**Hand-over after the visit**

The customer supplies pneumatic handling modules to machine builders. Their twin-rack rotary module stops only at the two ends of its 190° swing, and builders keep asking for a third stop near the middle. They want a pneumatic intermediate position module that bolts on in place of the rotary module's end cover. They expect 200 a year, ordered a few at a time.

**The host, as it stands**
- Pinion pitch radius 9.4 mm. The two rack bores are 22 mm across, 27 mm apart and open at the end face.
- At each end of the swing, the nearer rack stops 5.4 mm inside that face.
- The aluminium end face is 56 mm wide and 35.5 mm high, with the bore axes 16.5 mm above its lower edge. Four M4 threads, 5 mm deep, lie on 47 x 24 mm, centred between the bores.
- The host's own air must still reach each bore, through M5 ports from below.

**What the unit must do**
- Hold the table against 3.5 Nm at 6 bar, with the host vented.
- Let the fitter set the middle position 20° either way, from outside, on the machine.
- Repeat within 2 arcminutes either way.
- Move at 100 mm/s, adjustable at the unit.
- Leave the host to end its swing on its own stops.
- Report the middle position with the customer's inductive switch (two M2.5 screws, 13 mm apart).
- Accept their M12 x 1 shock absorber as an option.

**Conditions and limits**
- Filtered dry air at 4 to 8 bar, M5 connection; light dust; guarded machines.
- Within the host's end outline, and at most 120 mm out from its face in work, without the absorber. An air fitting may stand out 15 mm on one side.
- At most 400 g with its screws.
- Cost to make: 160 euros at most, with no more than 3,000 euros of tooling.

**Design reasoning**

**1. What the table asks of a push**

The two racks run in opposite directions, so a middle stop has to hold both. At a 9.4 mm radius, 3.5 Nm is 3,500 / 9.4 = 372 N on one rack. Half the swing, 95°, is 15.6 mm of rack travel, and 20° of setting is 3.3 mm. Level, the rack ends lie 5.4 + 15.6 = 21 mm inside the host.

Repeatability is the hard part: 0.01 mm at one rack is already 3.7 arcminutes at the table.

**2. Two rods and one shared stop**

Two rods enter the host's bores and push the nearer rack back until both racks are held. A stop plate in front joins the rods and ends the stroke on the body.

- A single rod blocks only one direction.
- Two rods with separate stops need two settings that agree within microns, or the table has play.
- One central piston needs a bore of more than 28 mm for 372 N at 6 bar. The rods leave only 19 mm between them, so it would have to sit in line with them and add length.

So each rod carries its own piston. The unit is single acting: once it is vented, a host rack pushes it home, and no spring takes up force or length.

**3. Bores as large as the rod spacing allows**

With 25 mm bores and 8 mm rods, each piston has π/4 x (25² - 8²) = 441 mm². Together they give 529 N at 6 bar and 705 N at 8 bar. Bores of 20 mm would give 317 N and fail. Bores of 22 mm would give 396 N, which leaves little to keep the plate seated. At 27 mm spacing, 25 mm bores leave a 2 mm wall between them.

**4. The angle is the offset between the rods**

Equal rods meet both racks at one angle only, so a movable stop on the body would not change the angle. Instead, each rod can slide 3.3 mm either way in the plate and is then clamped.

To set it, the fitter slackens both clamps with the air off, slides the plate along the rods onto the body and shuts the guard. At 4 bar on the warm host, the rods run in through the plate until both racks are held. Only then does the fitter open the guard. Each piston now holds its own rack with 176 N. The table is in balance and turns by hand to the workpiece. The fitter presses the plate flat on the body and tightens the clamps in turn.

A screw straight on the rod would dent it, and the next fine setting would slip back into the dent. An M8 screw therefore presses a brass saddle. At 8 Nm it gives about 8 / (0.2 x 0.008) = 5 kN. Two faces at a friction of 0.12 grip with 1.2 kN, against the 352 N of one piston at 8 bar.

**5. A stroke that stays out of the host's way**

At full setting one rod trails the other by 6.6 mm. The stroke is 15.6 + 6.6 + 1 = 23.2 mm, so the leading rod can still draw back 1 mm past its rack's end position. With level rods that clearance is 7.6 mm.

**6. Keeping the plate square**

If the plate leans, one rod leads. Two lands outside a 42 mm wide relief meet the body. The relief is 0.8 mm deep and clears the wiper lips, which stand 0.5 mm proud.

Four PTFE-lined bronze bushes guide the rods, 39 mm apart along each rod. While only one rack resists at 8 bar, each rod takes 352 x 27 / 2 = 4.8 Nm. That bends the 8 mm rod with 96 MPa and loads a bush with 121 N, or 2.5 MPa. Ball bushes for 8 mm rods are usually 24 mm long. They would lengthen the front wall by 18 mm, take the unit past 120 mm and cost more.

The rear bushes sit in bosses on the cover, and the pistons are cupped over them. This gains guide length inside the stroke.

**7. Air for two machines in one block**

- The feed enters one side of the body through an elbow throttle, which sets the speed. Its 4 mm hose runs back along the body.
- A cross drilling, plugged at its end, joins the chambers in front of both pistons.
- The rooms behind the pistons breathe through two grooves to the underside.
- The cover has an M5 port from below for each host bore. O-rings seal the host face, and a lip seal on each rod holds back the host's air.
- The switch sits on a step in the body's top. An adjustable M4 screw in the plate arrives there as its flag, so the cable stays still.

**8. How 200 a year are made**

The tooling limit rules out die casting, and an extruded profile would still need every bore and step machined.

- Body, cover and stop plate: aluminium 6061-T6, milled from bar and anodised. Both rod seats in the plate are bored in one set-up, because their spacing must match the bushes.
- Rods: stainless steel 420, turned, hardened and ground, since their tips strike the racks.
- Pistons: aluminium 6061-T6, turned, with the bore, rim and grooves in one chucking.
- Clamp pads: brass C360, turned, with a milled saddle.
- Bought: bushes, NBR seals and O-rings, circlips, dowels, screws, locknut, plug and throttle.

**9. Order of assembly and service**

1. Press the front bushes and dowels into the body; fit the wipers and the side plug.
2. Fit the seals to the pistons, and fix each piston on its rod between two circlips.
3. Grease the bores and slide the rods in from behind.
4. Press the bushes into the cover, fit its seals and screw it on.
5. Lay in the host O-rings and pass the four M4 x 45 screws through.
6. Push on the plate; add pads, lock screws, flag and throttle. Check for leaks at 8 bar, under a hood whose switch vents the unit when it is lifted.
7. At the host, slide the plate off to reach the four screws, tighten them to 1.2 Nm, refit the plate and set the angle.

**10. Check against the brief**

Not yet in the model that follows: whatever the customer's answer on pressure changes. It holds up the release.

- 3.5 Nm at 6 bar: met for holding, with 529 N against 372 N. The lands keep the plate square only up to 529 x 27.7 / (27.7 + 13.5) = 356 N, or 3.3 Nm. Above that it can lean in the bush play, worth about 10 arcminutes.
- 2 arcminutes: missed at the full 3.5 Nm, because of that lean; to be tested below 3.3 Nm at 6 bar. It depends on clean lands and a warm setting. I expect to reset the angle if the host runs more than about 5 K cooler or 10 K warmer. Wider lands would leave the outline, so I ask the customer: may the full 3.5 Nm call for 7 bar? The lands would then keep the plate square up to 617 x 27.7 / (27.7 + 13.5) = 415 N, or 3.9 Nm; the 2 arcminutes are still to be tested there. If not, the thrust at 6 bar has to rise to 372 x (27.7 + 13.5) / 27.7 = 553 N, and the bores, rods and seals have to be worked out again.
- 20° either way, set from outside: met, 3.3 mm per rod.
- Host ends on its own stops: met, 1 mm clear at full setting.
- 100 mm/s: to be tested with the throttle.
- 4 to 8 bar, M5 feed and host ports: met. The thinnest bore wall, 0.97 mm beside the mounting holes, sees 0.8 x 25 / (2 x 0.97) = 10 MPa at 8 bar, against a yield of about 275 MPa; leaks to be tested.
- Outline: met, 56 x 35.5 mm; the throttle stands out 12 mm.
- 120 mm: met, 108 mm at home with the flag fully out.
- 400 g: met, 320 g, or about 350 g with mounting screws and throttle.
- Switch and absorber: seat and M12 x 1 thread provided; switching to be tested.
- Dust: wipers fitted, but the vents behind the pistons are open; life to be tested. If dust wears the seals, the vents need filters.
- 160 euros and 3,000 euros of tooling: not costed; both need quotes before release, for lots of a few. Bar stock, plain bushes and standard seals serve both. The hood for the leak check counts as tooling.

Trade-offs, and what they leave open:

- The mounting screws reach only 3 mm into the host. Deeper seats would break into the bores. M4 x 50 screws, kept within the 5 mm threads, would let their heads stick out over the switch step by at least 0.3 mm. About 2.3 mm of thread bears, or 25 mm². At 1.2 Nm, 1.5 kN loads it with 60 MPa in shear. Whether the host's threads bear that is open until the customer names the alloy. If they don't, M4 x 50 screws cut to 46.5 mm would reach 4.5 mm in.
- The walls beside the M8 threads in the plate are 0.85 mm. They aren't yet shown to bear the 5 kN of a lock screw; that has to be worked out before release, and the plate made thicker if they fail.
- The position holds only under pressure, and only against a vented host. If the air fails or the guard opens, a loaded table can swing. The customer has yet to say whether a load may turn it by its weight; if so, the machine needs a lock on the table.
- The gap behind the plate closes with full thrust, so the unit belongs behind the guard. Setting and the leak check bring fingers to it with the air on, so the machine's guard and the hood for the leak check have interlocks that let air close the gap only while they are shut. For the guard, I make this a condition of use in the unit's instructions: opening it vents the unit and the host. Only a key switch for setting keeps the 4 bar on the unit, with the plate already on the body and the host vented. Once let off, that air returns only with the guard shut.

design.py (build123d, millimetres) builds the pieces and their assembly, and ends with product, the parts list, where each made piece names the folder of its shop programs. Its other words: bodies: what moves as one, the first standing still; joins: how the copies of a body hold; joints: a tree, each at 0 in the pose drawn; flexible: thin and springy; stops: copies that meet at the end of a range; order: each copy with the way it comes from, and how far; show: about six seconds of the product at work; stands: false if it is held, hung or bolted down; mounted: what a wall, door or bench holds; hosted: borne by the machine named in part_of; part_of: the larger machine; carries: the load of its use; yearly: how many are made in a year; spec: the ratings, loads, sizes and flows of such a product; drives: what moves each axis; tools: tool points with their payload.

FILE: design.py
"""Pneumatic intermediate position module for a twin-rack rotary module (the host).

Air in front of two pistons drives two rods into the vented host. The stroke ends with a rod on each rack
and both lands of the stop plate on the body: the rods hold the pinion, and the lands keep the plate square.
Vented in its turn, the unit is pushed home by a rack.

The middle angle is the offset between the rods, which are clamped in the plate. It is set on the warm host, at 4 bar:
drive the rods in and slacken both lock screws, so that each rod follows its own rack; turn the table, now in balance,
to the workpiece; press the plate flat on the body; tighten the screws in turn, by steps, to 8 N m.
The gap behind the plate closes with the full thrust, so the unit works behind the machine's guard.
"""
from math import pi, radians, sqrt, tan

from build123d import *


# Section of the three blocks; their origins lie midway between the rods, on the front face
WIDTH = 56
HEIGHT = 35.5
AXIS_Z = 16.5
TOP = HEIGHT - AXIS_Z
ROD_PITCH = 27
ROD_YS = (-ROD_PITCH / 2, ROD_PITCH / 2)
EDGE = 0.3
LEAD_ANGLE = 20  # lead-in for seals
LEAD_SLOPE = tan(radians(LEAD_ANGLE))
DRILL_POINT = 140
COARSE = {2.5: 0.45, 3: 0.5, 4: 0.7, 5: 0.8, 8: 1.25}  # ISO 261 pitches

# Host, and the rack travel that its angles need
RATED_BAR, PEAK_BAR = 6, 8
HOST_TORQUE, HOST_PINION_R = 3500, 9.4  # N mm that the unit gives at the rated pressure, with the host vented
HOST_SWING, SETTING_ANGLE = 190, 20
HALF_SWING = round(radians(HOST_SWING / 2) * HOST_PINION_R, 1)
SETTING = round(radians(SETTING_ANGLE) * HOST_PINION_R, 1)  # one rod goes in by this much, the other out

# Stroke: at full setting the leading rod still clears its rack before the other piston is home
RACK_CLEARANCE = 1  # so the host ends its swing on its own stop
STROKE = HALF_SWING + 2 * SETTING + RACK_CLEARANCE
OVERRUN = 0.3  # between the leading piston and the cover, at full setting
GAP = 13
RETREAT = STROKE - GAP

# Rod guides and seals
ROD_D = 8
ROD_CLEAR_D = 8.4
BUSH_D, BUSH_L, BUSH_PRESS = 10, 6, 0.04  # ISO 3547 wrapped bush in an H7 seat
WIPER_D, WIPER_PROUD = 11.5, 0.5
WIPER_GROOVE_D, WIPER_GROOVE_X = 13.5, 0.8  # closed groove behind a retaining lip
REAR_SEAL_D, SEAL_ROOM = 12, 2.8
SEAL_PLAY, LIP_PRELOAD, LIP_T = 0.25, 0.25, 0.7
RING_CORD, RING_GLAND, RING_GROOVE_W = 1.5, 1.2, 1.9  # 1.5 mm O-rings, 20 % squeeze

# Body
BODY_L = 49.2
STEP_L, STEP_DEPTH, STEP_BLEND = 11.8, 7.5, 0.4
STEP_Z = TOP - STEP_DEPTH
BORE_D, BORE_DEPTH, BORE_LEAD = 25, 29.7, 0.4  # H8
BORE_LEAD_CONE = 60
CHAMBER_D, FRONT_WALL = 20, 10.5  # inlet chamber, clear of the counterbores
HOME_D, HOME_DEPTH = 22, 1  # the piston's collar stops in this recess of the bore's floor
CROSS_X, CROSS_Z = 10, -5.5
CROSS_L = 37
FEED_X, FEED_Z = 14, -4
PLUG_M, PLUG_L, PLUG_SUNK = 4, 4, 0.4  # ISO 4026, fitted with thread sealant
PLUG_THREAD_L = 5.5
PORT_M, PORT_THREAD_L, PORT_DRILL_L = 5, 5.5, 8.5  # ISO 16030 M5 air ports, which seal on the open face
SWITCH_M, SWITCH_X, SWITCH_YS = 2.5, 7, (-16, -3, 3, 16)
SWITCH_THREAD_L, SWITCH_DRILL_L = 4, 5.2

# Screws into the host, and those that hold the cover
BOLT_M, BOLT_L = 4, 45  # for a straight driver, the plate slides off its rods
BOLT_PITCH_Y, BOLT_PITCH_Z = 47, 24
BOLT_SPOTS = [(y * BOLT_PITCH_Y / 2, z * BOLT_PITCH_Z / 2) for y, z in ((-1, -1), (1, -1), (1, 1), (-1, 1))]
BOLT_HOLE_D, BOLT_SINK_D = 4.3, 7.4
BOLT_SEAT_X = 18.5  # the counterbores overlap the bores, so they end a wall short of their floors
COVER_SCREW_M, COVER_SCREW_L = 3, 12
COVER_SCREW_ZS = (-BOLT_PITCH_Z / 2, BOLT_PITCH_Z / 2)
COVER_HOLE_D, COVER_SINK_D, COVER_SINK_DEPTH = 3.4, 6, 4.5
COVER_THREAD_L, COVER_DRILL_L = 7, 8.5

# Cover
COVER_T = 11.3
HOST_X = BODY_L + COVER_T
DOWEL_D, DOWEL_L, DOWEL_Z = 3, 8, 15.7  # ISO 2338 m6, one above each bore, half in the body
DOWEL_PRESS, DOWEL_PLAY, DOWEL_ROOM = 0.01, 0.02, 5  # tight in the body, a slip fit in the cover
DOWEL_DRILL_D, DOWEL_DRILL_L = 2.8, 6
BOSS_D, BOSS_L = 14, 5.5
RIM_ROOM_D = 25.4  # takes the rim of the leading piston
REAR_SEAL_X = 1.3
VENT_W, VENT_DEPTH, VENT_YS = 2.4, 1, (-3.7, 3.7)
SEAL_LIP_D, AIR_ROOM_D, AIR_ROOM_DEPTH = 9.5, 19, 6.2
HOST_RING_D, HOST_GROOVE_D = 22, 22.2  # inside diameters, round the host's 22 mm bores

# Stop plate
PLATE_T, PLATE_H = 10.5, 31.5
PLATE_X = -GAP - PLATE_T
RELIEF_W, RELIEF_DEPTH = 42, 0.8
PLATE_WEB = PLATE_T - RELIEF_DEPTH
DAMPER_M, DAMPER_PITCH, DAMPER_LEAD = 12, 1, 0.6  # M12 x 1 for a shock absorber
FLAG_Y, FLAG_Z = -6.5, 15
FLAG_M, FLAG_L, FLAG_STANDOFF = 4, 18, 6.5  # adjusting screw: the flag for a switch on the step
SPARE_M = 3
LOCKNUT_AF, LOCKNUT_T = 7, 3.2  # ISO 4032

# Rod clamps: a flat-point screw presses a brass saddle onto each rod, which stays unmarked.
# 8 N m give 5 kN, and a grip of 1.2 kN at a friction of 0.12; at 8 bar one piston's 352 N cross the plate.
LOCK_M, LOCK_X, LOCK_LEAD = 8, PLATE_WEB / 2, 0.2
LOCK_L, LOCK_THREAD_L = 8, 14  # ISO 4026, with a nylon locking patch
PAD_D, PAD_T, SADDLE_DEPTH = 6.6, 3, 1.3
PAD_Z = ROD_D / 2 + PAD_T

# Piston: cupped over the cover's boss, with its hub toward the inlet chamber.
# The air presses the lip ring against the rim behind it, so a low collar keeps it in front.
PISTON_D, RIM_L, COLLAR_D, COLLAR_L = 24.7, 1.5, 21.7, 1.2
PISTON_L = COLLAR_L + SEAL_ROOM + RIM_L
PISTON_GROOVE_D = 19  # for a 25 x 19 lip ring
NOSE_D, NOSE_L, CUP_D, HUB_L = 18, 6.8, 15.5, 4
CUP_DEPTH = NOSE_L + PISTON_L - HUB_L
PISTON_X = BODY_L - BORE_DEPTH - HOME_DEPTH + RETREAT
HUB_X = PISTON_X - NOSE_L
RIM_ROOM_DEPTH = PISTON_X + PISTON_L + GAP + SETTING + OVERRUN - BODY_L

# Rod, measured from its front end
ROD_PROUD, TIP_PROUD = 1.4, 8  # out of the plate and out of the cover
ROD_X = PLATE_X - ROD_PROUD
ROD_L = HOST_X + TIP_PROUD - ROD_X
ROD_PLAY = 0.03  # in the bushes and in the plate's H7 seats
ROD_LEAD = 0.8
CENTRE_DEPTH, CENTRE_CONE = 1.5, 60  # centre hole in the tip
CLIP_T, CLIP_GROOVE_D, CLIP_GROOVE_W = 0.8, 7.6, 0.9  # DIN 471 8 x 0.8
HUB_AT = HUB_X - ROD_X
CLIP_GROOVES_AT = (HUB_AT - CLIP_GROOVE_W, HUB_AT + HUB_L)

# One-way throttle in the feed port
GASKET_D, GASKET_T = 8, 0.5
THROTTLE_STUD_L, THROTTLE_D, THROTTLE_AF, THROTTLE_H = 4.5, 8.5, 7, 11.5  # low elbow type
THROTTLE_HEX_L, THROTTLE_ARM_L, HOSE_D, HOSE_DEPTH = 2.5, 18, 4, 12
THROTTLE_ARM_Z = (THROTTLE_H - THROTTLE_HEX_L) / 2

ABOVE = (Align.CENTER, Align.CENTER, Align.MIN)
BELOW = (Align.CENTER, Align.CENTER, Align.MAX)
FRONT, REAR, NEAR, FAR, UP, DOWN = (-1, 0, 0), (1, 0, 0), (0, -1, 0), (0, 1, 0), (0, 0, 1), (0, 0, -1)


def facing(way, *points):
    """Places for features on a face that looks that way."""
    return Locations(*[Plane(point, z_dir=way).location for point in points])


def core_d(m):
    """Tap drill of a coarse thread."""
    return round(m - COARSE[m], 2 if m < 3 else 1)


def point_l(d):
    """Length of a drill's point."""
    return d / 2 / tan(radians(DRILL_POINT / 2))


def chamfered_hole(d, depth, lead=EDGE, cone=90):
    Hole(d / 2, depth)
    Cone(d / 2, d / 2 + lead, lead / tan(radians(cone / 2)), align=BELOW, mode=Mode.SUBTRACT)


def drilled_hole(d, depth):
    Hole(d / 2, depth)
    with Locations((0, 0, -depth)):
        Cone(0, d / 2, point_l(d), align=BELOW, mode=Mode.SUBTRACT)


def block_section(height):
    """Outline of a block whose top is flush with the body's."""
    with BuildSketch(Plane.YZ) as section:
        with Locations((0, TOP - height / 2)):
            Rectangle(WIDTH, height)
        chamfer(section.vertices(), EDGE)
    return section.sketch


def end_edges(part, axis):
    groups = part.edges().group_by(axis)
    return groups[0] + groups[-1]


def half_section(*corners):
    """Profile of a round piece, as (diameter, z) corners."""
    with BuildSketch(Plane.XZ) as section:
        Polygon(*[(d / 2, z) for d, z in corners], align=None)
    return section.sketch


def band(inner_d, outer_d, z, width):
    """Profile of a plain ring or groove."""
    return half_section((inner_d, z), (outer_d, z), (outer_d, z + width), (inner_d, z + width))


def make_body():
    with BuildPart() as body:
        extrude(block_section(HEIGHT), BODY_L)
        chamfer(end_edges(body, Axis.X), EDGE)
        # Step for the proximity switch
        with BuildSketch(Plane.XZ) as step:
            Polygon((0, STEP_Z - EDGE), (EDGE, STEP_Z), (STEP_L, STEP_Z), (STEP_L, TOP - EDGE),
                    (STEP_L + EDGE, TOP), (0, TOP), align=None)
            fillet(step.vertices().sort_by_distance((STEP_L, STEP_Z))[0], STEP_BLEND)
        extrude(amount=WIDTH / 2, both=True, mode=Mode.SUBTRACT)
        # Cylinder bores, inlet chambers and bush seats
        with facing(REAR, *[(BODY_L, y, 0) for y in ROD_YS]):
            chamfered_hole(BORE_D, BORE_DEPTH, BORE_LEAD, BORE_LEAD_CONE)
            Hole(HOME_D / 2, BORE_DEPTH + HOME_DEPTH)
            Hole(CHAMBER_D / 2, BODY_L - FRONT_WALL)
            Hole(ROD_CLEAR_D / 2)
        with facing(REAR, *[(FRONT_WALL, y, 0) for y in ROD_YS]):
            chamfered_hole(BUSH_D, BUSH_L)
        # Wiper seats with their grooves
        with facing(FRONT, *[(0, y, 0) for y in ROD_YS]):
            chamfered_hole(WIPER_D, WIPER_GROOVE_X)
            with Locations((0, 0, -WIPER_GROOVE_X)):
                Cylinder(WIPER_GROOVE_D / 2, SEAL_ROOM, align=BELOW, mode=Mode.SUBTRACT)
        # Mounting holes; the upper counterbores run along the step
        with facing(FRONT, *[(0, y, z) for y, z in BOLT_SPOTS]):
            Hole(BOLT_HOLE_D / 2)
            chamfered_hole(BOLT_SINK_D, BOLT_SEAT_X)
        # A plugged cross drilling joins the inlet chambers; the feed port enters the far one
        with facing(NEAR, (CROSS_X, -WIDTH / 2, CROSS_Z)):
            drilled_hole(core_d(PLUG_M), CROSS_L)
            chamfered_hole(PLUG_M, PLUG_THREAD_L, PLUG_SUNK)
        with facing(FAR, (FEED_X, WIDTH / 2, FEED_Z)):
            drilled_hole(core_d(PORT_M), PORT_DRILL_L)
            chamfered_hole(PORT_M, PORT_THREAD_L)
        # Tapped holes for the switch and the cover
        with facing(UP, *[(SWITCH_X, y, STEP_Z) for y in SWITCH_YS]):
            drilled_hole(core_d(SWITCH_M), SWITCH_DRILL_L)
            chamfered_hole(SWITCH_M, SWITCH_THREAD_L)
        with facing(REAR, *[(BODY_L, 0, z) for z in COVER_SCREW_ZS]):
            drilled_hole(core_d(COVER_SCREW_M), COVER_DRILL_L)
            chamfered_hole(COVER_SCREW_M, COVER_THREAD_L)
        # Dowels line the cover's bushes up with the bores
        with facing(REAR, *[(BODY_L, y, DOWEL_Z) for y in ROD_YS]):
            drilled_hole(DOWEL_DRILL_D, DOWEL_DRILL_L)
            chamfered_hole(DOWEL_D - DOWEL_PRESS, DOWEL_L / 2)
    return body.part


def make_cover():
    with BuildPart() as cover:
        extrude(block_section(HEIGHT), COVER_T)
        chamfer(end_edges(cover, Axis.X), EDGE)
        # Rooms for the pistons' rims, round the bosses for the rear bushes
        with facing(FRONT, *[(0, y, 0) for y in ROD_YS]):
            Hole(RIM_ROOM_D / 2, RIM_ROOM_DEPTH)
        with facing(FRONT, *[(-BOSS_L, y, 0) for y in ROD_YS]):
            Cylinder(BOSS_D / 2, BOSS_L + RIM_ROOM_DEPTH, align=BELOW)
            chamfered_hole(BUSH_D, BUSH_L)
            Hole(ROD_CLEAR_D / 2)
        with facing(FRONT, *[(0, y, DOWEL_Z) for y in ROD_YS]):
            drilled_hole(DOWEL_DRILL_D, DOWEL_DRILL_L)
            chamfered_hole(DOWEL_D + DOWEL_PLAY, DOWEL_ROOM)
        # The rooms behind the pistons breathe to the underside, so this face needs no seal
        with Locations(*[(0, y, 0) for y in VENT_YS]):
            Box(VENT_DEPTH, VENT_W, AXIS_Z, align=(Align.MIN, Align.CENTER, Align.MAX), mode=Mode.SUBTRACT)
        # The cover takes the place of the host's own, so it has a port for each of the host's bores
        with facing(DOWN, *[(COVER_T / 2, y, -AXIS_Z) for y in ROD_YS]):
            drilled_hole(core_d(PORT_M), PORT_DRILL_L)
            chamfered_hole(PORT_M, PORT_THREAD_L)
        # Host face: rod seal grooves, air rooms and O-ring grooves
        with facing(REAR, *[(REAR_SEAL_X, y, 0) for y in ROD_YS]):
            Cylinder(REAR_SEAL_D / 2, SEAL_ROOM, align=ABOVE, mode=Mode.SUBTRACT)
        with facing(REAR, *[(COVER_T, y, 0) for y in ROD_YS]):
            chamfered_hole(AIR_ROOM_D, AIR_ROOM_DEPTH)
            with Locations((0, 0, -AIR_ROOM_DEPTH)):
                chamfered_hole(SEAL_LIP_D, SEAL_ROOM)
        with BuildSketch(Plane.YZ.offset(COVER_T)):
            with Locations(*[(y, 0) for y in ROD_YS]):
                Circle(HOST_GROOVE_D / 2 + RING_GROOVE_W)
                Circle(HOST_GROOVE_D / 2, mode=Mode.SUBTRACT)
        extrude(amount=-RING_GLAND, mode=Mode.SUBTRACT)
        # Screw holes
        with facing(REAR, *[(COVER_T, y, z) for y, z in BOLT_SPOTS]):
            Hole(BOLT_HOLE_D / 2)
        with facing(REAR, *[(COVER_T, 0, z) for z in COVER_SCREW_ZS]):
            CounterBoreHole(COVER_HOLE_D / 2, COVER_SINK_D / 2, COVER_SINK_DEPTH)
    return cover.part


def make_stop_plate():
    with BuildPart() as plate:
        extrude(block_section(PLATE_H), PLATE_T)
        chamfer(end_edges(plate, Axis.X), EDGE)
        # The relief clears the wipers and leaves two lands that stop on the body
        with BuildSketch(Plane.YZ.offset(PLATE_T)):
            Rectangle(RELIEF_W, 2 * HEIGHT)
        extrude(amount=-RELIEF_DEPTH, mode=Mode.SUBTRACT)
        # Rod seats
        with facing(FRONT, *[(0, y, 0) for y in ROD_YS]):
            chamfered_hole(ROD_D, PLATE_T)
        with facing(REAR, *[(PLATE_WEB, y, 0) for y in ROD_YS]):
            chamfered_hole(ROD_D, RELIEF_DEPTH)
        # Threads for the shock absorber and the adjusting screw, and a smaller spare one
        with facing(FRONT, (0, 0, 0)):
            chamfered_hole(DAMPER_M, PLATE_T, DAMPER_LEAD)
        with facing(FRONT, (0, FLAG_Y, FLAG_Z)):
            chamfered_hole(FLAG_M, PLATE_T)
        with facing(FRONT, (0, -FLAG_Y, FLAG_Z)):
            chamfered_hole(SPARE_M, PLATE_T)
        # Threads for the lock screws; the core holes guide the pads
        with facing(UP, *[(LOCK_X, y, TOP) for y in ROD_YS]):
            Hole(core_d(LOCK_M) / 2, TOP)
            chamfered_hole(LOCK_M, LOCK_THREAD_L, LOCK_LEAD)
    return plate.part


def make_rod():
    """Hardened, since its rear end strikes a rack. Both ends taper to less than the seals' lips."""
    shaft = ROD_D - ROD_PLAY
    end = shaft - 2 * ROD_LEAD * LEAD_SLOPE
    with BuildPart() as rod:
        revolve(half_section((0, 0), (end, 0), (shaft, ROD_LEAD), (shaft, ROD_L - ROD_LEAD), (end, ROD_L), (0, ROD_L)), Axis.Z)
        # The piston's O-ring crosses the front groove only, whose edges are rounded after grinding
        for z in CLIP_GROOVES_AT:
            revolve(band(CLIP_GROOVE_D, ROD_D, z, CLIP_GROOVE_W), Axis.Z, mode=Mode.SUBTRACT)
        with Locations((0, 0, ROD_L)):
            Cone(0, CENTRE_DEPTH * tan(radians(CENTRE_CONE / 2)), CENTRE_DEPTH, align=BELOW, mode=Mode.SUBTRACT)
    return rod.part


def make_clamp_pad():
    with BuildPart() as pad:
        Cylinder(PAD_D / 2, PAD_T + SADDLE_DEPTH, align=BELOW)
        chamfer(pad.edges().group_by(Axis.Z)[-1], EDGE)
        with facing(REAR, (0, 0, -PAD_Z)):
            Cylinder(ROD_D / 2, 2 * PAD_D, mode=Mode.SUBTRACT)
    return pad.part


def make_piston():
    with BuildPart() as piston:
        with Locations((0, 0, PISTON_L)):
            Cylinder(PISTON_D / 2, RIM_L, align=BELOW)
        Cylinder(PISTON_GROOVE_D / 2, PISTON_L, align=ABOVE)
        Cylinder(COLLAR_D / 2, COLLAR_L, align=ABOVE)
        Cylinder(NOSE_D / 2, NOSE_L, align=BELOW)
        chamfer(end_edges(piston, Axis.Z), EDGE)
        with facing(UP, (0, 0, PISTON_L)):
            chamfered_hole(CUP_D, CUP_DEPTH)
            with Locations((0, 0, -CUP_DEPTH)):
                chamfered_hole(ROD_D, HUB_L)
        with facing(DOWN, (0, 0, -NOSE_L)):
            chamfered_hole(ROD_D, HUB_L)
        # Groove for the O-ring on the rod
        with Locations((0, 0, HUB_L / 2 - NOSE_L)):
            Cylinder(ROD_D / 2 + RING_GLAND, RING_GROOVE_W, mode=Mode.SUBTRACT)
    return piston.part


# Bought parts

def make_bush():
    with BuildPart() as bush:
        revolve(band(ROD_D, BUSH_D + BUSH_PRESS, 0, BUSH_L), Axis.Z)
        chamfer(bush.edges().filter_by(GeomType.CIRCLE).group_by(SortBy.RADIUS)[-1], EDGE)
    return bush.part


def lips(inner_d, outer_d, z):
    """Corners of two sealing lips that end at z, from outside to inside, as they stand before fitting."""
    outer, inner = outer_d + 2 * LIP_PRELOAD, inner_d - 2 * LIP_PRELOAD
    return [(outer, z), (outer - 2 * LIP_T, z), ((outer + inner) / 2, z / 2), (inner + 2 * LIP_T, z), (inner, z)]


def make_lip_ring(inner_d, outer_d, room):
    length = room - SEAL_PLAY
    with BuildPart() as ring:
        revolve(half_section((inner_d, 0), (outer_d, 0), (outer_d, length / 2),
                             *lips(inner_d, outer_d, length), (inner_d, length / 2)), Axis.Z)
    return ring.part


def make_wiper_seal():
    wiping_d, length = ROD_D - LIP_PRELOAD, SEAL_ROOM - SEAL_PLAY
    cup = [(WIPER_D, 0), (WIPER_GROOVE_D, 0), (WIPER_GROOVE_D, length / 2),
           *lips(ROD_D, WIPER_GROOVE_D, length), (ROD_D, length / 2)]
    with BuildPart() as seal:
        revolve(half_section((ROD_D, 0), (wiping_d, -WIPER_PROUD), (wiping_d + LIP_T, -WIPER_PROUD),
                             ((ROD_D + WIPER_D) / 2, 0), (WIPER_D, 0), *[(d, z + WIPER_GROOVE_X) for d, z in cup]), Axis.Z)
    return seal.part


def make_o_ring(bore, cord):
    with BuildPart() as ring:
        Torus((bore + cord) / 2, cord / 2)
    return ring.part


def make_circlip(outer_d=10, offset=0.3, lug_at=(5.2, 1.8), lug_d=2.8, eye_d=1.2, gap=0.9):
    with BuildPart() as clip:
        with BuildSketch():
            with Locations((-offset, 0)):
                Circle(outer_d / 2)
            with Locations(lug_at, (lug_at[0], -lug_at[1])):
                Circle(lug_d / 2)
                Circle(eye_d / 2, mode=Mode.SUBTRACT)
            Circle(CLIP_GROOVE_D / 2, mode=Mode.SUBTRACT)
            Rectangle(outer_d, gap, align=(Align.MIN, Align.CENTER), mode=Mode.SUBTRACT)
        extrude(amount=CLIP_T)
    return clip.part


def hexagon(across_flats, z):
    with BuildSketch(Plane.XY.offset(z)) as outline:
        RegularPolygon(across_flats / 2, 6, major_radius=False)
    return outline.sketch


def make_cap_screw(m, length):
    head_d, key = {3: (5.5, 2.5), 4: (7, 3)}[m]  # ISO 4762
    with BuildPart() as screw:
        Cylinder(head_d / 2, m, align=ABOVE)
        Cylinder(m / 2, length, align=BELOW)
        chamfer(end_edges(screw, Axis.Z), m / 10)
        extrude(hexagon(key, m), -0.55 * m, mode=Mode.SUBTRACT)
    return screw.part


def make_set_screw(m, length):
    key, point_d = {4: (2, 2.5), 8: (4, 5.5)}[m]  # ISO 4026
    with BuildPart() as screw:
        Cylinder(m / 2, length, align=BELOW)
        chamfer(screw.edges().group_by(Axis.Z)[-1], EDGE)
        chamfer(screw.edges().group_by(Axis.Z)[0], (m - point_d) / 2)
        extrude(hexagon(key, 0), -0.75 * key, mode=Mode.SUBTRACT)
    return screw.part


def make_dowel():
    with BuildPart() as dowel:
        Cylinder(DOWEL_D / 2, DOWEL_L, align=ABOVE)
        chamfer(end_edges(dowel, Axis.Z), EDGE)
    return dowel.part


def make_nut(m, across_flats, height):
    corner_r = across_flats / sqrt(3)
    with BuildPart() as nut:
        Cylinder(corner_r, height, align=ABOVE)
        chamfer(end_edges(nut, Axis.Z), 0.9 * (corner_r - across_flats / 2))
        extrude(hexagon(across_flats, 0), height, mode=Mode.INTERSECT)
        Hole(m / 2)
    return nut.part


def make_gasket():
    with BuildPart() as gasket:
        revolve(band(PORT_M, GASKET_D, 0, GASKET_T), Axis.Z)
    return gasket.part


def make_throttle(collar_l=1.5, needle_d=4, slot_w=0.8, passage_d=2.2, airway_d=2.5):
    with BuildPart() as throttle:
        Cylinder(PORT_M / 2, THROTTLE_STUD_L, align=BELOW)
        Cylinder(THROTTLE_D / 2, THROTTLE_H - THROTTLE_HEX_L, align=ABOVE)
        extrude(hexagon(THROTTLE_AF, THROTTLE_H), -THROTTLE_HEX_L)
        # Slotted needle
        with Locations((0, 0, THROTTLE_H)):
            Hole(needle_d / 2, EDGE)
            Box(needle_d - slot_w, slot_w, 2 * slot_w, align=BELOW, mode=Mode.SUBTRACT)
        # Push-in arm with its release collar
        with facing(REAR, (0, 0, THROTTLE_ARM_Z)):
            Cylinder(HOSE_D, THROTTLE_ARM_L - collar_l, align=ABOVE)
            Cylinder(HOSE_D / 2 + collar_l, THROTTLE_ARM_L, align=ABOVE)
        with facing(REAR, (THROTTLE_ARM_L, 0, THROTTLE_ARM_Z)):
            CounterBoreHole(passage_d / 2, HOSE_D / 2, HOSE_DEPTH, THROTTLE_ARM_L)
        with facing(DOWN, (0, 0, -THROTTLE_STUD_L)):
            Hole(airway_d / 2, THROTTLE_STUD_L + THROTTLE_ARM_Z + airway_d)
    return throttle.part


def along(x, y=0, z=0, way=1, turn=0):
    """Place of a round piece whose axis points to the rear (way 1) or the front (way -1)."""
    return Location((x, y, AXIS_Z + z), (0, 90 * way, turn))


def on_rods(piece, *xs, z=0, way=1):
    """Copies at each x, first on the near rod and then on the far one."""
    return [along(x, y, z, way) * piece for x in xs for y in ROD_YS]


def in_clamps(piece, z):
    """Upright copies at that height above each rod."""
    return [Location((PLATE_X + LOCK_X, y, AXIS_Z + z)) * piece for y in ROD_YS]


if __name__ == "__main__":
    piston_seal = make_lip_ring(PISTON_GROOVE_D, BORE_D, SEAL_ROOM)
    rear_seal = make_lip_ring(ROD_D, REAR_SEAL_D, SEAL_ROOM)
    mounting_screw = make_cap_screw(BOLT_M, BOLT_L)
    cover_screw = make_cap_screw(COVER_SCREW_M, COVER_SCREW_L)
    adjusting_screw = make_cap_screw(FLAG_M, FLAG_L)
    side_plug = make_set_screw(PLUG_M, PLUG_L)
    locknut = make_nut(FLAG_M, LOCKNUT_AF, LOCKNUT_T)
    assembly = Compound(children=[
        Location((0, 0, AXIS_Z)) * make_body(),  # Body-1
        Location((BODY_L, 0, AXIS_Z)) * make_cover(),  # Cover-1
        Location((PLATE_X, 0, AXIS_Z)) * make_stop_plate(),  # Stop plate-1
        *on_rods(make_rod(), ROD_X),  # Rod
        *in_clamps(make_clamp_pad(), PAD_Z),  # Clamp pad
        *in_clamps(make_set_screw(LOCK_M, LOCK_L), PAD_Z + LOCK_L),  # Lock screw
        *on_rods(make_piston(), PISTON_X),  # Piston
        *on_rods(make_bush(), FRONT_WALL - BUSH_L, BODY_L - BOSS_L),  # Bush
        *on_rods(make_wiper_seal(), 0),  # Wiper seal
        *on_rods(rear_seal, BODY_L + REAR_SEAL_X),  # Rear rod seal
        *on_rods(piston_seal, PISTON_X + PISTON_L - RIM_L, way=-1),  # Piston seal
        *on_rods(make_o_ring(ROD_D, RING_CORD), HUB_X + HUB_L / 2),  # Piston O-ring
        *on_rods(make_o_ring(HOST_RING_D, RING_CORD), HOST_X - RING_GLAND + RING_CORD / 2),  # Host O-ring
        *on_rods(make_circlip(), HUB_X - CLIP_T, HUB_X + HUB_L),  # Circlip
        *on_rods(make_dowel(), BODY_L - DOWEL_L / 2, z=DOWEL_Z),  # Dowel
        *[along(BOLT_SEAT_X, y, z, way=-1) * mounting_screw for y, z in BOLT_SPOTS],  # Mounting screw
        *[along(HOST_X - COVER_SINK_DEPTH, 0, z) * cover_screw for z in COVER_SCREW_ZS],  # Cover screw
        along(PLATE_X - FLAG_STANDOFF, FLAG_Y, FLAG_Z, way=-1) * adjusting_screw,  # Adjusting screw-1
        along(PLATE_X, FLAG_Y, FLAG_Z, way=-1, turn=15) * locknut,  # Locknut-1
        Location((CROSS_X, PLUG_SUNK - WIDTH / 2, AXIS_Z + CROSS_Z), (90, 0, 0)) * side_plug,  # Side plug-1
        Location((FEED_X, WIDTH / 2, AXIS_Z + FEED_Z), (-90, 0, 0)) * make_gasket(),  # Sealing washer-1
        Location((FEED_X, WIDTH / 2 + GASKET_T, AXIS_Z + FEED_Z), (-90, 0, 0)) * make_throttle(),  # Throttle-1
    ])


def copies(name, count=2):
    return [f"{name}-{n + 1}" for n in range(count)]


def thread(d, pitch, start, end, male=False):
    return {"male": male, "d": d, "pitch": pitch, "from": start, "to": end}


def put(names, way, travel):
    return {"put": names, "from": way, "travel": travel}


def thrust(bar):
    """Newtons from both pistons, less the area of their rods."""
    return round(len(ROD_YS) * pi / 4 * (BORE_D ** 2 - ROD_D ** 2) * bar / 10)


def locked_screw(name, at, way, pitch, reach, nut, seat):
    """Joints of a screw that is set by hand, and of the nut that locks it."""
    turn = round(360 * reach / pitch)
    common = {"type": "screw", "at": at, "axis": way, "pitch": pitch, "range": [-turn, turn], "holds_by": [nut, seat]}
    return [{"name": f"{name} setting", "on": "slide", "moves": name, "after": {f"{name} lock": turn}, **common},
            {"name": f"{name} lock", "on": name, "moves": f"{name} nut", "after": {f"{name} setting": turn}, **common}]


def clamped_rod(side, n, y):
    """Joints of a rod and its clamp. Slack, the rod slides as far as its piston can; the angle needs SETTING each way."""
    slack, common = {f"{side} tip lock": SLACKEN}, {"on": "slide", "at": [PLATE_X + LOCK_X, y, AXIS_Z]}
    return [{"name": f"{side} tip setting", "type": "slide", "moves": f"{side} rod", "axis": REAR,
             "range": [-STROKE, SETTING + OVERRUN], "after": {"stroke": GAP, **slack},
             "holds_by": [f"Clamp pad-{n}", f"Rod-{n}"], **common},
            {"name": f"{side} tip lock", "type": "screw", "moves": f"{side} lock screw", "axis": UP, "range": [0, SLACKEN],
             "pitch": COARSE[LOCK_M], **common},
            {"name": f"{side} pad lift", "type": "slide", "moves": f"{side} pad", "axis": UP, "range": [0, COARSE[LOCK_M]],
             "after": slack, "holds_by": [f"Lock screw-{n}", f"Clamp pad-{n}"], **common}]


def rod_copies(n):
    return [f"{name}-{n}" for name in ("Rod", "Piston", "Piston seal", "Piston O-ring", "Circlip")] + [f"Circlip-{n + 2}"]


def rod_steps(n):
    """Rod n takes its piston from the front, against the circlip that bears the thrust, and goes in from behind."""
    return [{"group": f"piston {n}", "steps": [
                {"put": [f"Piston-{n}"]}, put([f"Piston O-ring-{n}"], FRONT, 10), put([f"Piston seal-{n}"], FRONT, 15)]},
            {"group": f"rod {n}", "steps": [
                {"put": [f"Rod-{n}"]}, put([f"Circlip-{n + 2}"], REAR, 45),
                put([f"@piston {n}"], FRONT, 65), put([f"Circlip-{n}"], FRONT, 50)]},
            put([f"@rod {n}"], REAR, 80)]


FLAG_RANGE = FLAG_STANDOFF - LOCKNUT_T
SLACKEN = 360
ANODISED = {"material": "aluminium 6061-T6", "finish": "#b9b19b anodised aluminium"}
NBR = {"material": "rubber NBR", "finish": "black rubber"}

# Supply: air at 4 to 8 bar from the machine's 3/2 valve, through the throttle, to both pistons.
# The host has a 3/2 valve on each of the cover's ports; the machine vents both before it feeds this unit.
# The kit's 24 V proximity switch and cable come loose and are left off; their seat is the step,
# where the adjusting screw arrives at the end of the stroke.
product = {
    "name": "Pneumatic intermediate position module",
    "yearly": 200,
    "part_of": "twin-rack pneumatic rotary module",
    "pieces": {
        "Body": {"folder": "body", **ANODISED},
        "Cover": {"folder": "cover", **ANODISED},
        "Stop plate": {"folder": "stop_plate", **ANODISED, "threads": [
            thread(FLAG_M, COARSE[FLAG_M], [0, FLAG_Y, FLAG_Z], [PLATE_WEB, FLAG_Y, FLAG_Z]),
            *[thread(LOCK_M, COARSE[LOCK_M], [LOCK_X, y, TOP], [LOCK_X, y, TOP - LOCK_THREAD_L]) for y in ROD_YS]]},
        "Rod": {"folder": "rod", "material": "stainless steel 420", "finish": "polished stainless steel"},
        "Piston": {"folder": "piston", "material": "aluminium 6061-T6", "finish": "aluminium"},
        "Clamp pad": {"folder": "clamp_pad", "material": "brass C360", "finish": "brass"},
        "Lock screw": {"bought": f"ISO4026 M{LOCK_M}x{LOCK_L}", "finish": "blackened steel"},
        "Dowel": {"bought": f"ISO2338 {DOWEL_D}x{DOWEL_L}", "finish": "steel"},
        "Bush": {"bought": "wrapped plain bush ISO 3547 8 x 10 x 6, PTFE-lined bronze",
                 "material": "phosphor bronze", "finish": "bronze", "grams": 1.3},
        "Wiper seal": {"bought": "pneumatic rod lip seal with wiper 8 x 13.5 NBR", "grams": 0.3, **NBR},
        "Rear rod seal": {"bought": "pneumatic rod lip seal 8 x 12 x 2.55 NBR", "grams": 0.2, **NBR},
        "Piston seal": {"bought": "pneumatic piston lip seal 25 x 19 x 2.55 NBR", "grams": 0.6, **NBR},
        "Piston O-ring": {"bought": f"ORING {ROD_D}x{RING_CORD}", **NBR},
        "Host O-ring": {"bought": f"ORING {HOST_RING_D}x{RING_CORD}", **NBR},
        "Circlip": {"bought": "circlip DIN 471 8 x 0.8", "material": "spring steel", "finish": "blackened steel",
                    "grams": 0.2, "flexible": True},
        "Mounting screw": {"bought": f"ISO4762 M{BOLT_M}x{BOLT_L}", "finish": "blackened steel", "hosted": True},
        "Cover screw": {"bought": f"ISO4762 M{COVER_SCREW_M}x{COVER_SCREW_L}", "finish": "blackened steel"},
        "Adjusting screw": {"bought": f"ISO4762 M{FLAG_M}x{FLAG_L}", "finish": "blackened steel"},
        "Locknut": {"bought": f"ISO4032 M{FLAG_M}", "finish": "zinc steel"},
        "Side plug": {"bought": f"ISO4026 M{PLUG_M}x{PLUG_L}", "finish": "blackened steel"},
        "Sealing washer": {"bought": "sealing washer M5, 5 x 8 x 0.5, captive on the stud", "material": "PA6",
                           "finish": "black plastic", "grams": 0.02},
        "Throttle": {"bought": "one-way throttle for supply air, elbow, M5 to 4 mm push-in, 10 bar", "material": "brass C360",
                     "finish": "nickel", "grams": 5,
                     "threads": [thread(PORT_M, COARSE[PORT_M], [0, 0, 0], [0, 0, -THROTTLE_STUD_L], male=True)]},
    },
    "bodies": {
        "housing": ["Body-1"],
        "slide": ["Stop plate-1"],
        "near rod": rod_copies(1), "near pad": ["Clamp pad-1"], "near lock screw": ["Lock screw-1"],
        "far rod": rod_copies(2), "far pad": ["Clamp pad-2"], "far lock screw": ["Lock screw-2"],
        "flag": ["Adjusting screw-1"], "flag nut": ["Locknut-1"],
    },
    "joins": [
        *[[name, "Body-1", "press"] for name in copies("Bush") + copies("Dowel")],
        *[[f"Bush-{n}", "Cover-1", "press"] for n in (3, 4)],
    ],
    "joints": [
        {"name": "stroke", "type": "slide", "on": "housing", "moves": "slide", "at": [0, ROD_YS[0], AXIS_Z],
         "axis": REAR, "range": [-RETREAT, GAP]},
        *locked_screw("flag", [PLATE_X, FLAG_Y, AXIS_Z + FLAG_Z], FRONT, COARSE[FLAG_M], FLAG_RANGE,
                      "Locknut-1", "Stop plate-1"),
        *clamped_rod("near", 1, ROD_YS[0]),
        *clamped_rod("far", 2, ROD_YS[1]),
    ],
    "stops": [{"joint": "stroke", "at": GAP, "between": ["Stop plate-1", "Body-1"]},
              {"joint": "stroke", "at": -RETREAT, "between": ["Piston-1", "Body-1"]}],
    "drives": [{"joint": "stroke", "by": ["Body-1", "Piston-1"], "rated": thrust(RATED_BAR), "peak": thrust(PEAK_BAR),
                "speed": 100, "brake": False}],  # both pistons drive, and the throttle sets the speed
    "tools": [{"on": f"Rod-{n + 1}", "at": [HOST_X + TIP_PROUD, y, AXIS_Z], "payload_kg": 0}
              for n, y in enumerate(ROD_YS)],
    "order": [
        {"put": ["Body-1"]},
        put(copies("Bush"), REAR, 50),
        put(copies("Dowel"), REAR, 10),
        put(copies("Wiper seal"), FRONT, 10),
        put(["Side plug-1"], NEAR, 10),
        *rod_steps(1), *rod_steps(2),
        {"group": "cover", "steps": [{"put": ["Cover-1"]}, put(["Bush-3", "Bush-4"], FRONT, 10),
                                     put(copies("Rear rod seal"), REAR, 15)]},
        put(["@cover"], REAR, 25),
        put(copies("Cover screw"), REAR, 20),
        put(copies("Host O-ring"), REAR, 15),
        put(copies("Mounting screw", 4), FRONT, 70),
        put(["Stop plate-1"], FRONT, 15),
        put(copies("Clamp pad"), UP, 20),
        put(copies("Lock screw"), UP, 15),
        {"group": "flag", "steps": [{"put": ["Adjusting screw-1"]}, put(["Locknut-1"], REAR, 20)]},
        put(["@flag"], FRONT, 15),
        {"group": "throttle", "steps": [{"put": ["Throttle-1"]}, put(["Sealing washer-1"], NEAR, 10)]},
        put(["@throttle"], FAR, 10),
    ],
    "show": [
        {"move": {"stroke": -RETREAT}, "seconds": 0.4},
        {"move": {"stroke": GAP}, "seconds": 0.8},
        {"move": {"near tip lock": SLACKEN, "far tip lock": SLACKEN, "flag lock": 720}, "seconds": 0.7},
        {"move": {"near tip setting": SETTING, "far tip setting": -SETTING}, "seconds": 1},
        {"move": {"near tip lock": 0, "far tip lock": 0, "flag setting": -720}, "seconds": 0.7},
        {"move": {"stroke": SETTING - RETREAT}, "seconds": 0.8},
        {"move": {"stroke": GAP}, "seconds": 0.8},
        {"move": {"stroke": 0}, "seconds": 0.8},
    ],
    "carries": [{"on": ["Rod-1"], "newtons": round(HOST_TORQUE / HOST_PINION_R), "way": FRONT}],
    "stands": False,
    "mounted": ["Cover-1", *copies("Mounting screw", 4)],
    "spec": {
        "size": [102.5, None, HEIGHT], "grams": 320,
        "mates": [["Body-1", "M5"], ["Cover-1", "M5"], ["Stop plate-1", "M12x1"]],
        "work": [{"drive": "stroke", "by": "fluid", "out": "stroke", "travel": STROKE,
                  "newtons": round(HOST_TORQUE / HOST_PINION_R), "rated": thrust(RATED_BAR)}],
        "loads": [{"in": "Body-1", "bar": PEAK_BAR}, {"joint": "stroke", "newtons": thrust(PEAK_BAR)}],
        "flows": [
            *[{"of": "air", "bar": PEAK_BAR, "bore": 2,
               "in": [FEED_X + THROTTLE_ARM_L - 1, WIDTH / 2 + GASKET_T + THROTTLE_ARM_Z, AXIS_Z + FEED_Z],
               "out": [PISTON_X - RETREAT, y, AXIS_Z + ROD_D]} for y in ROD_YS],
            *[{"of": "air", "bar": PEAK_BAR, "bore": 2, "in": [BODY_L + COVER_T / 2, y, 1],
               "out": [HOST_X - 1, y, AXIS_Z + (ROD_D + AIR_ROOM_D) / 4]} for y in ROD_YS],
        ],
    },
}
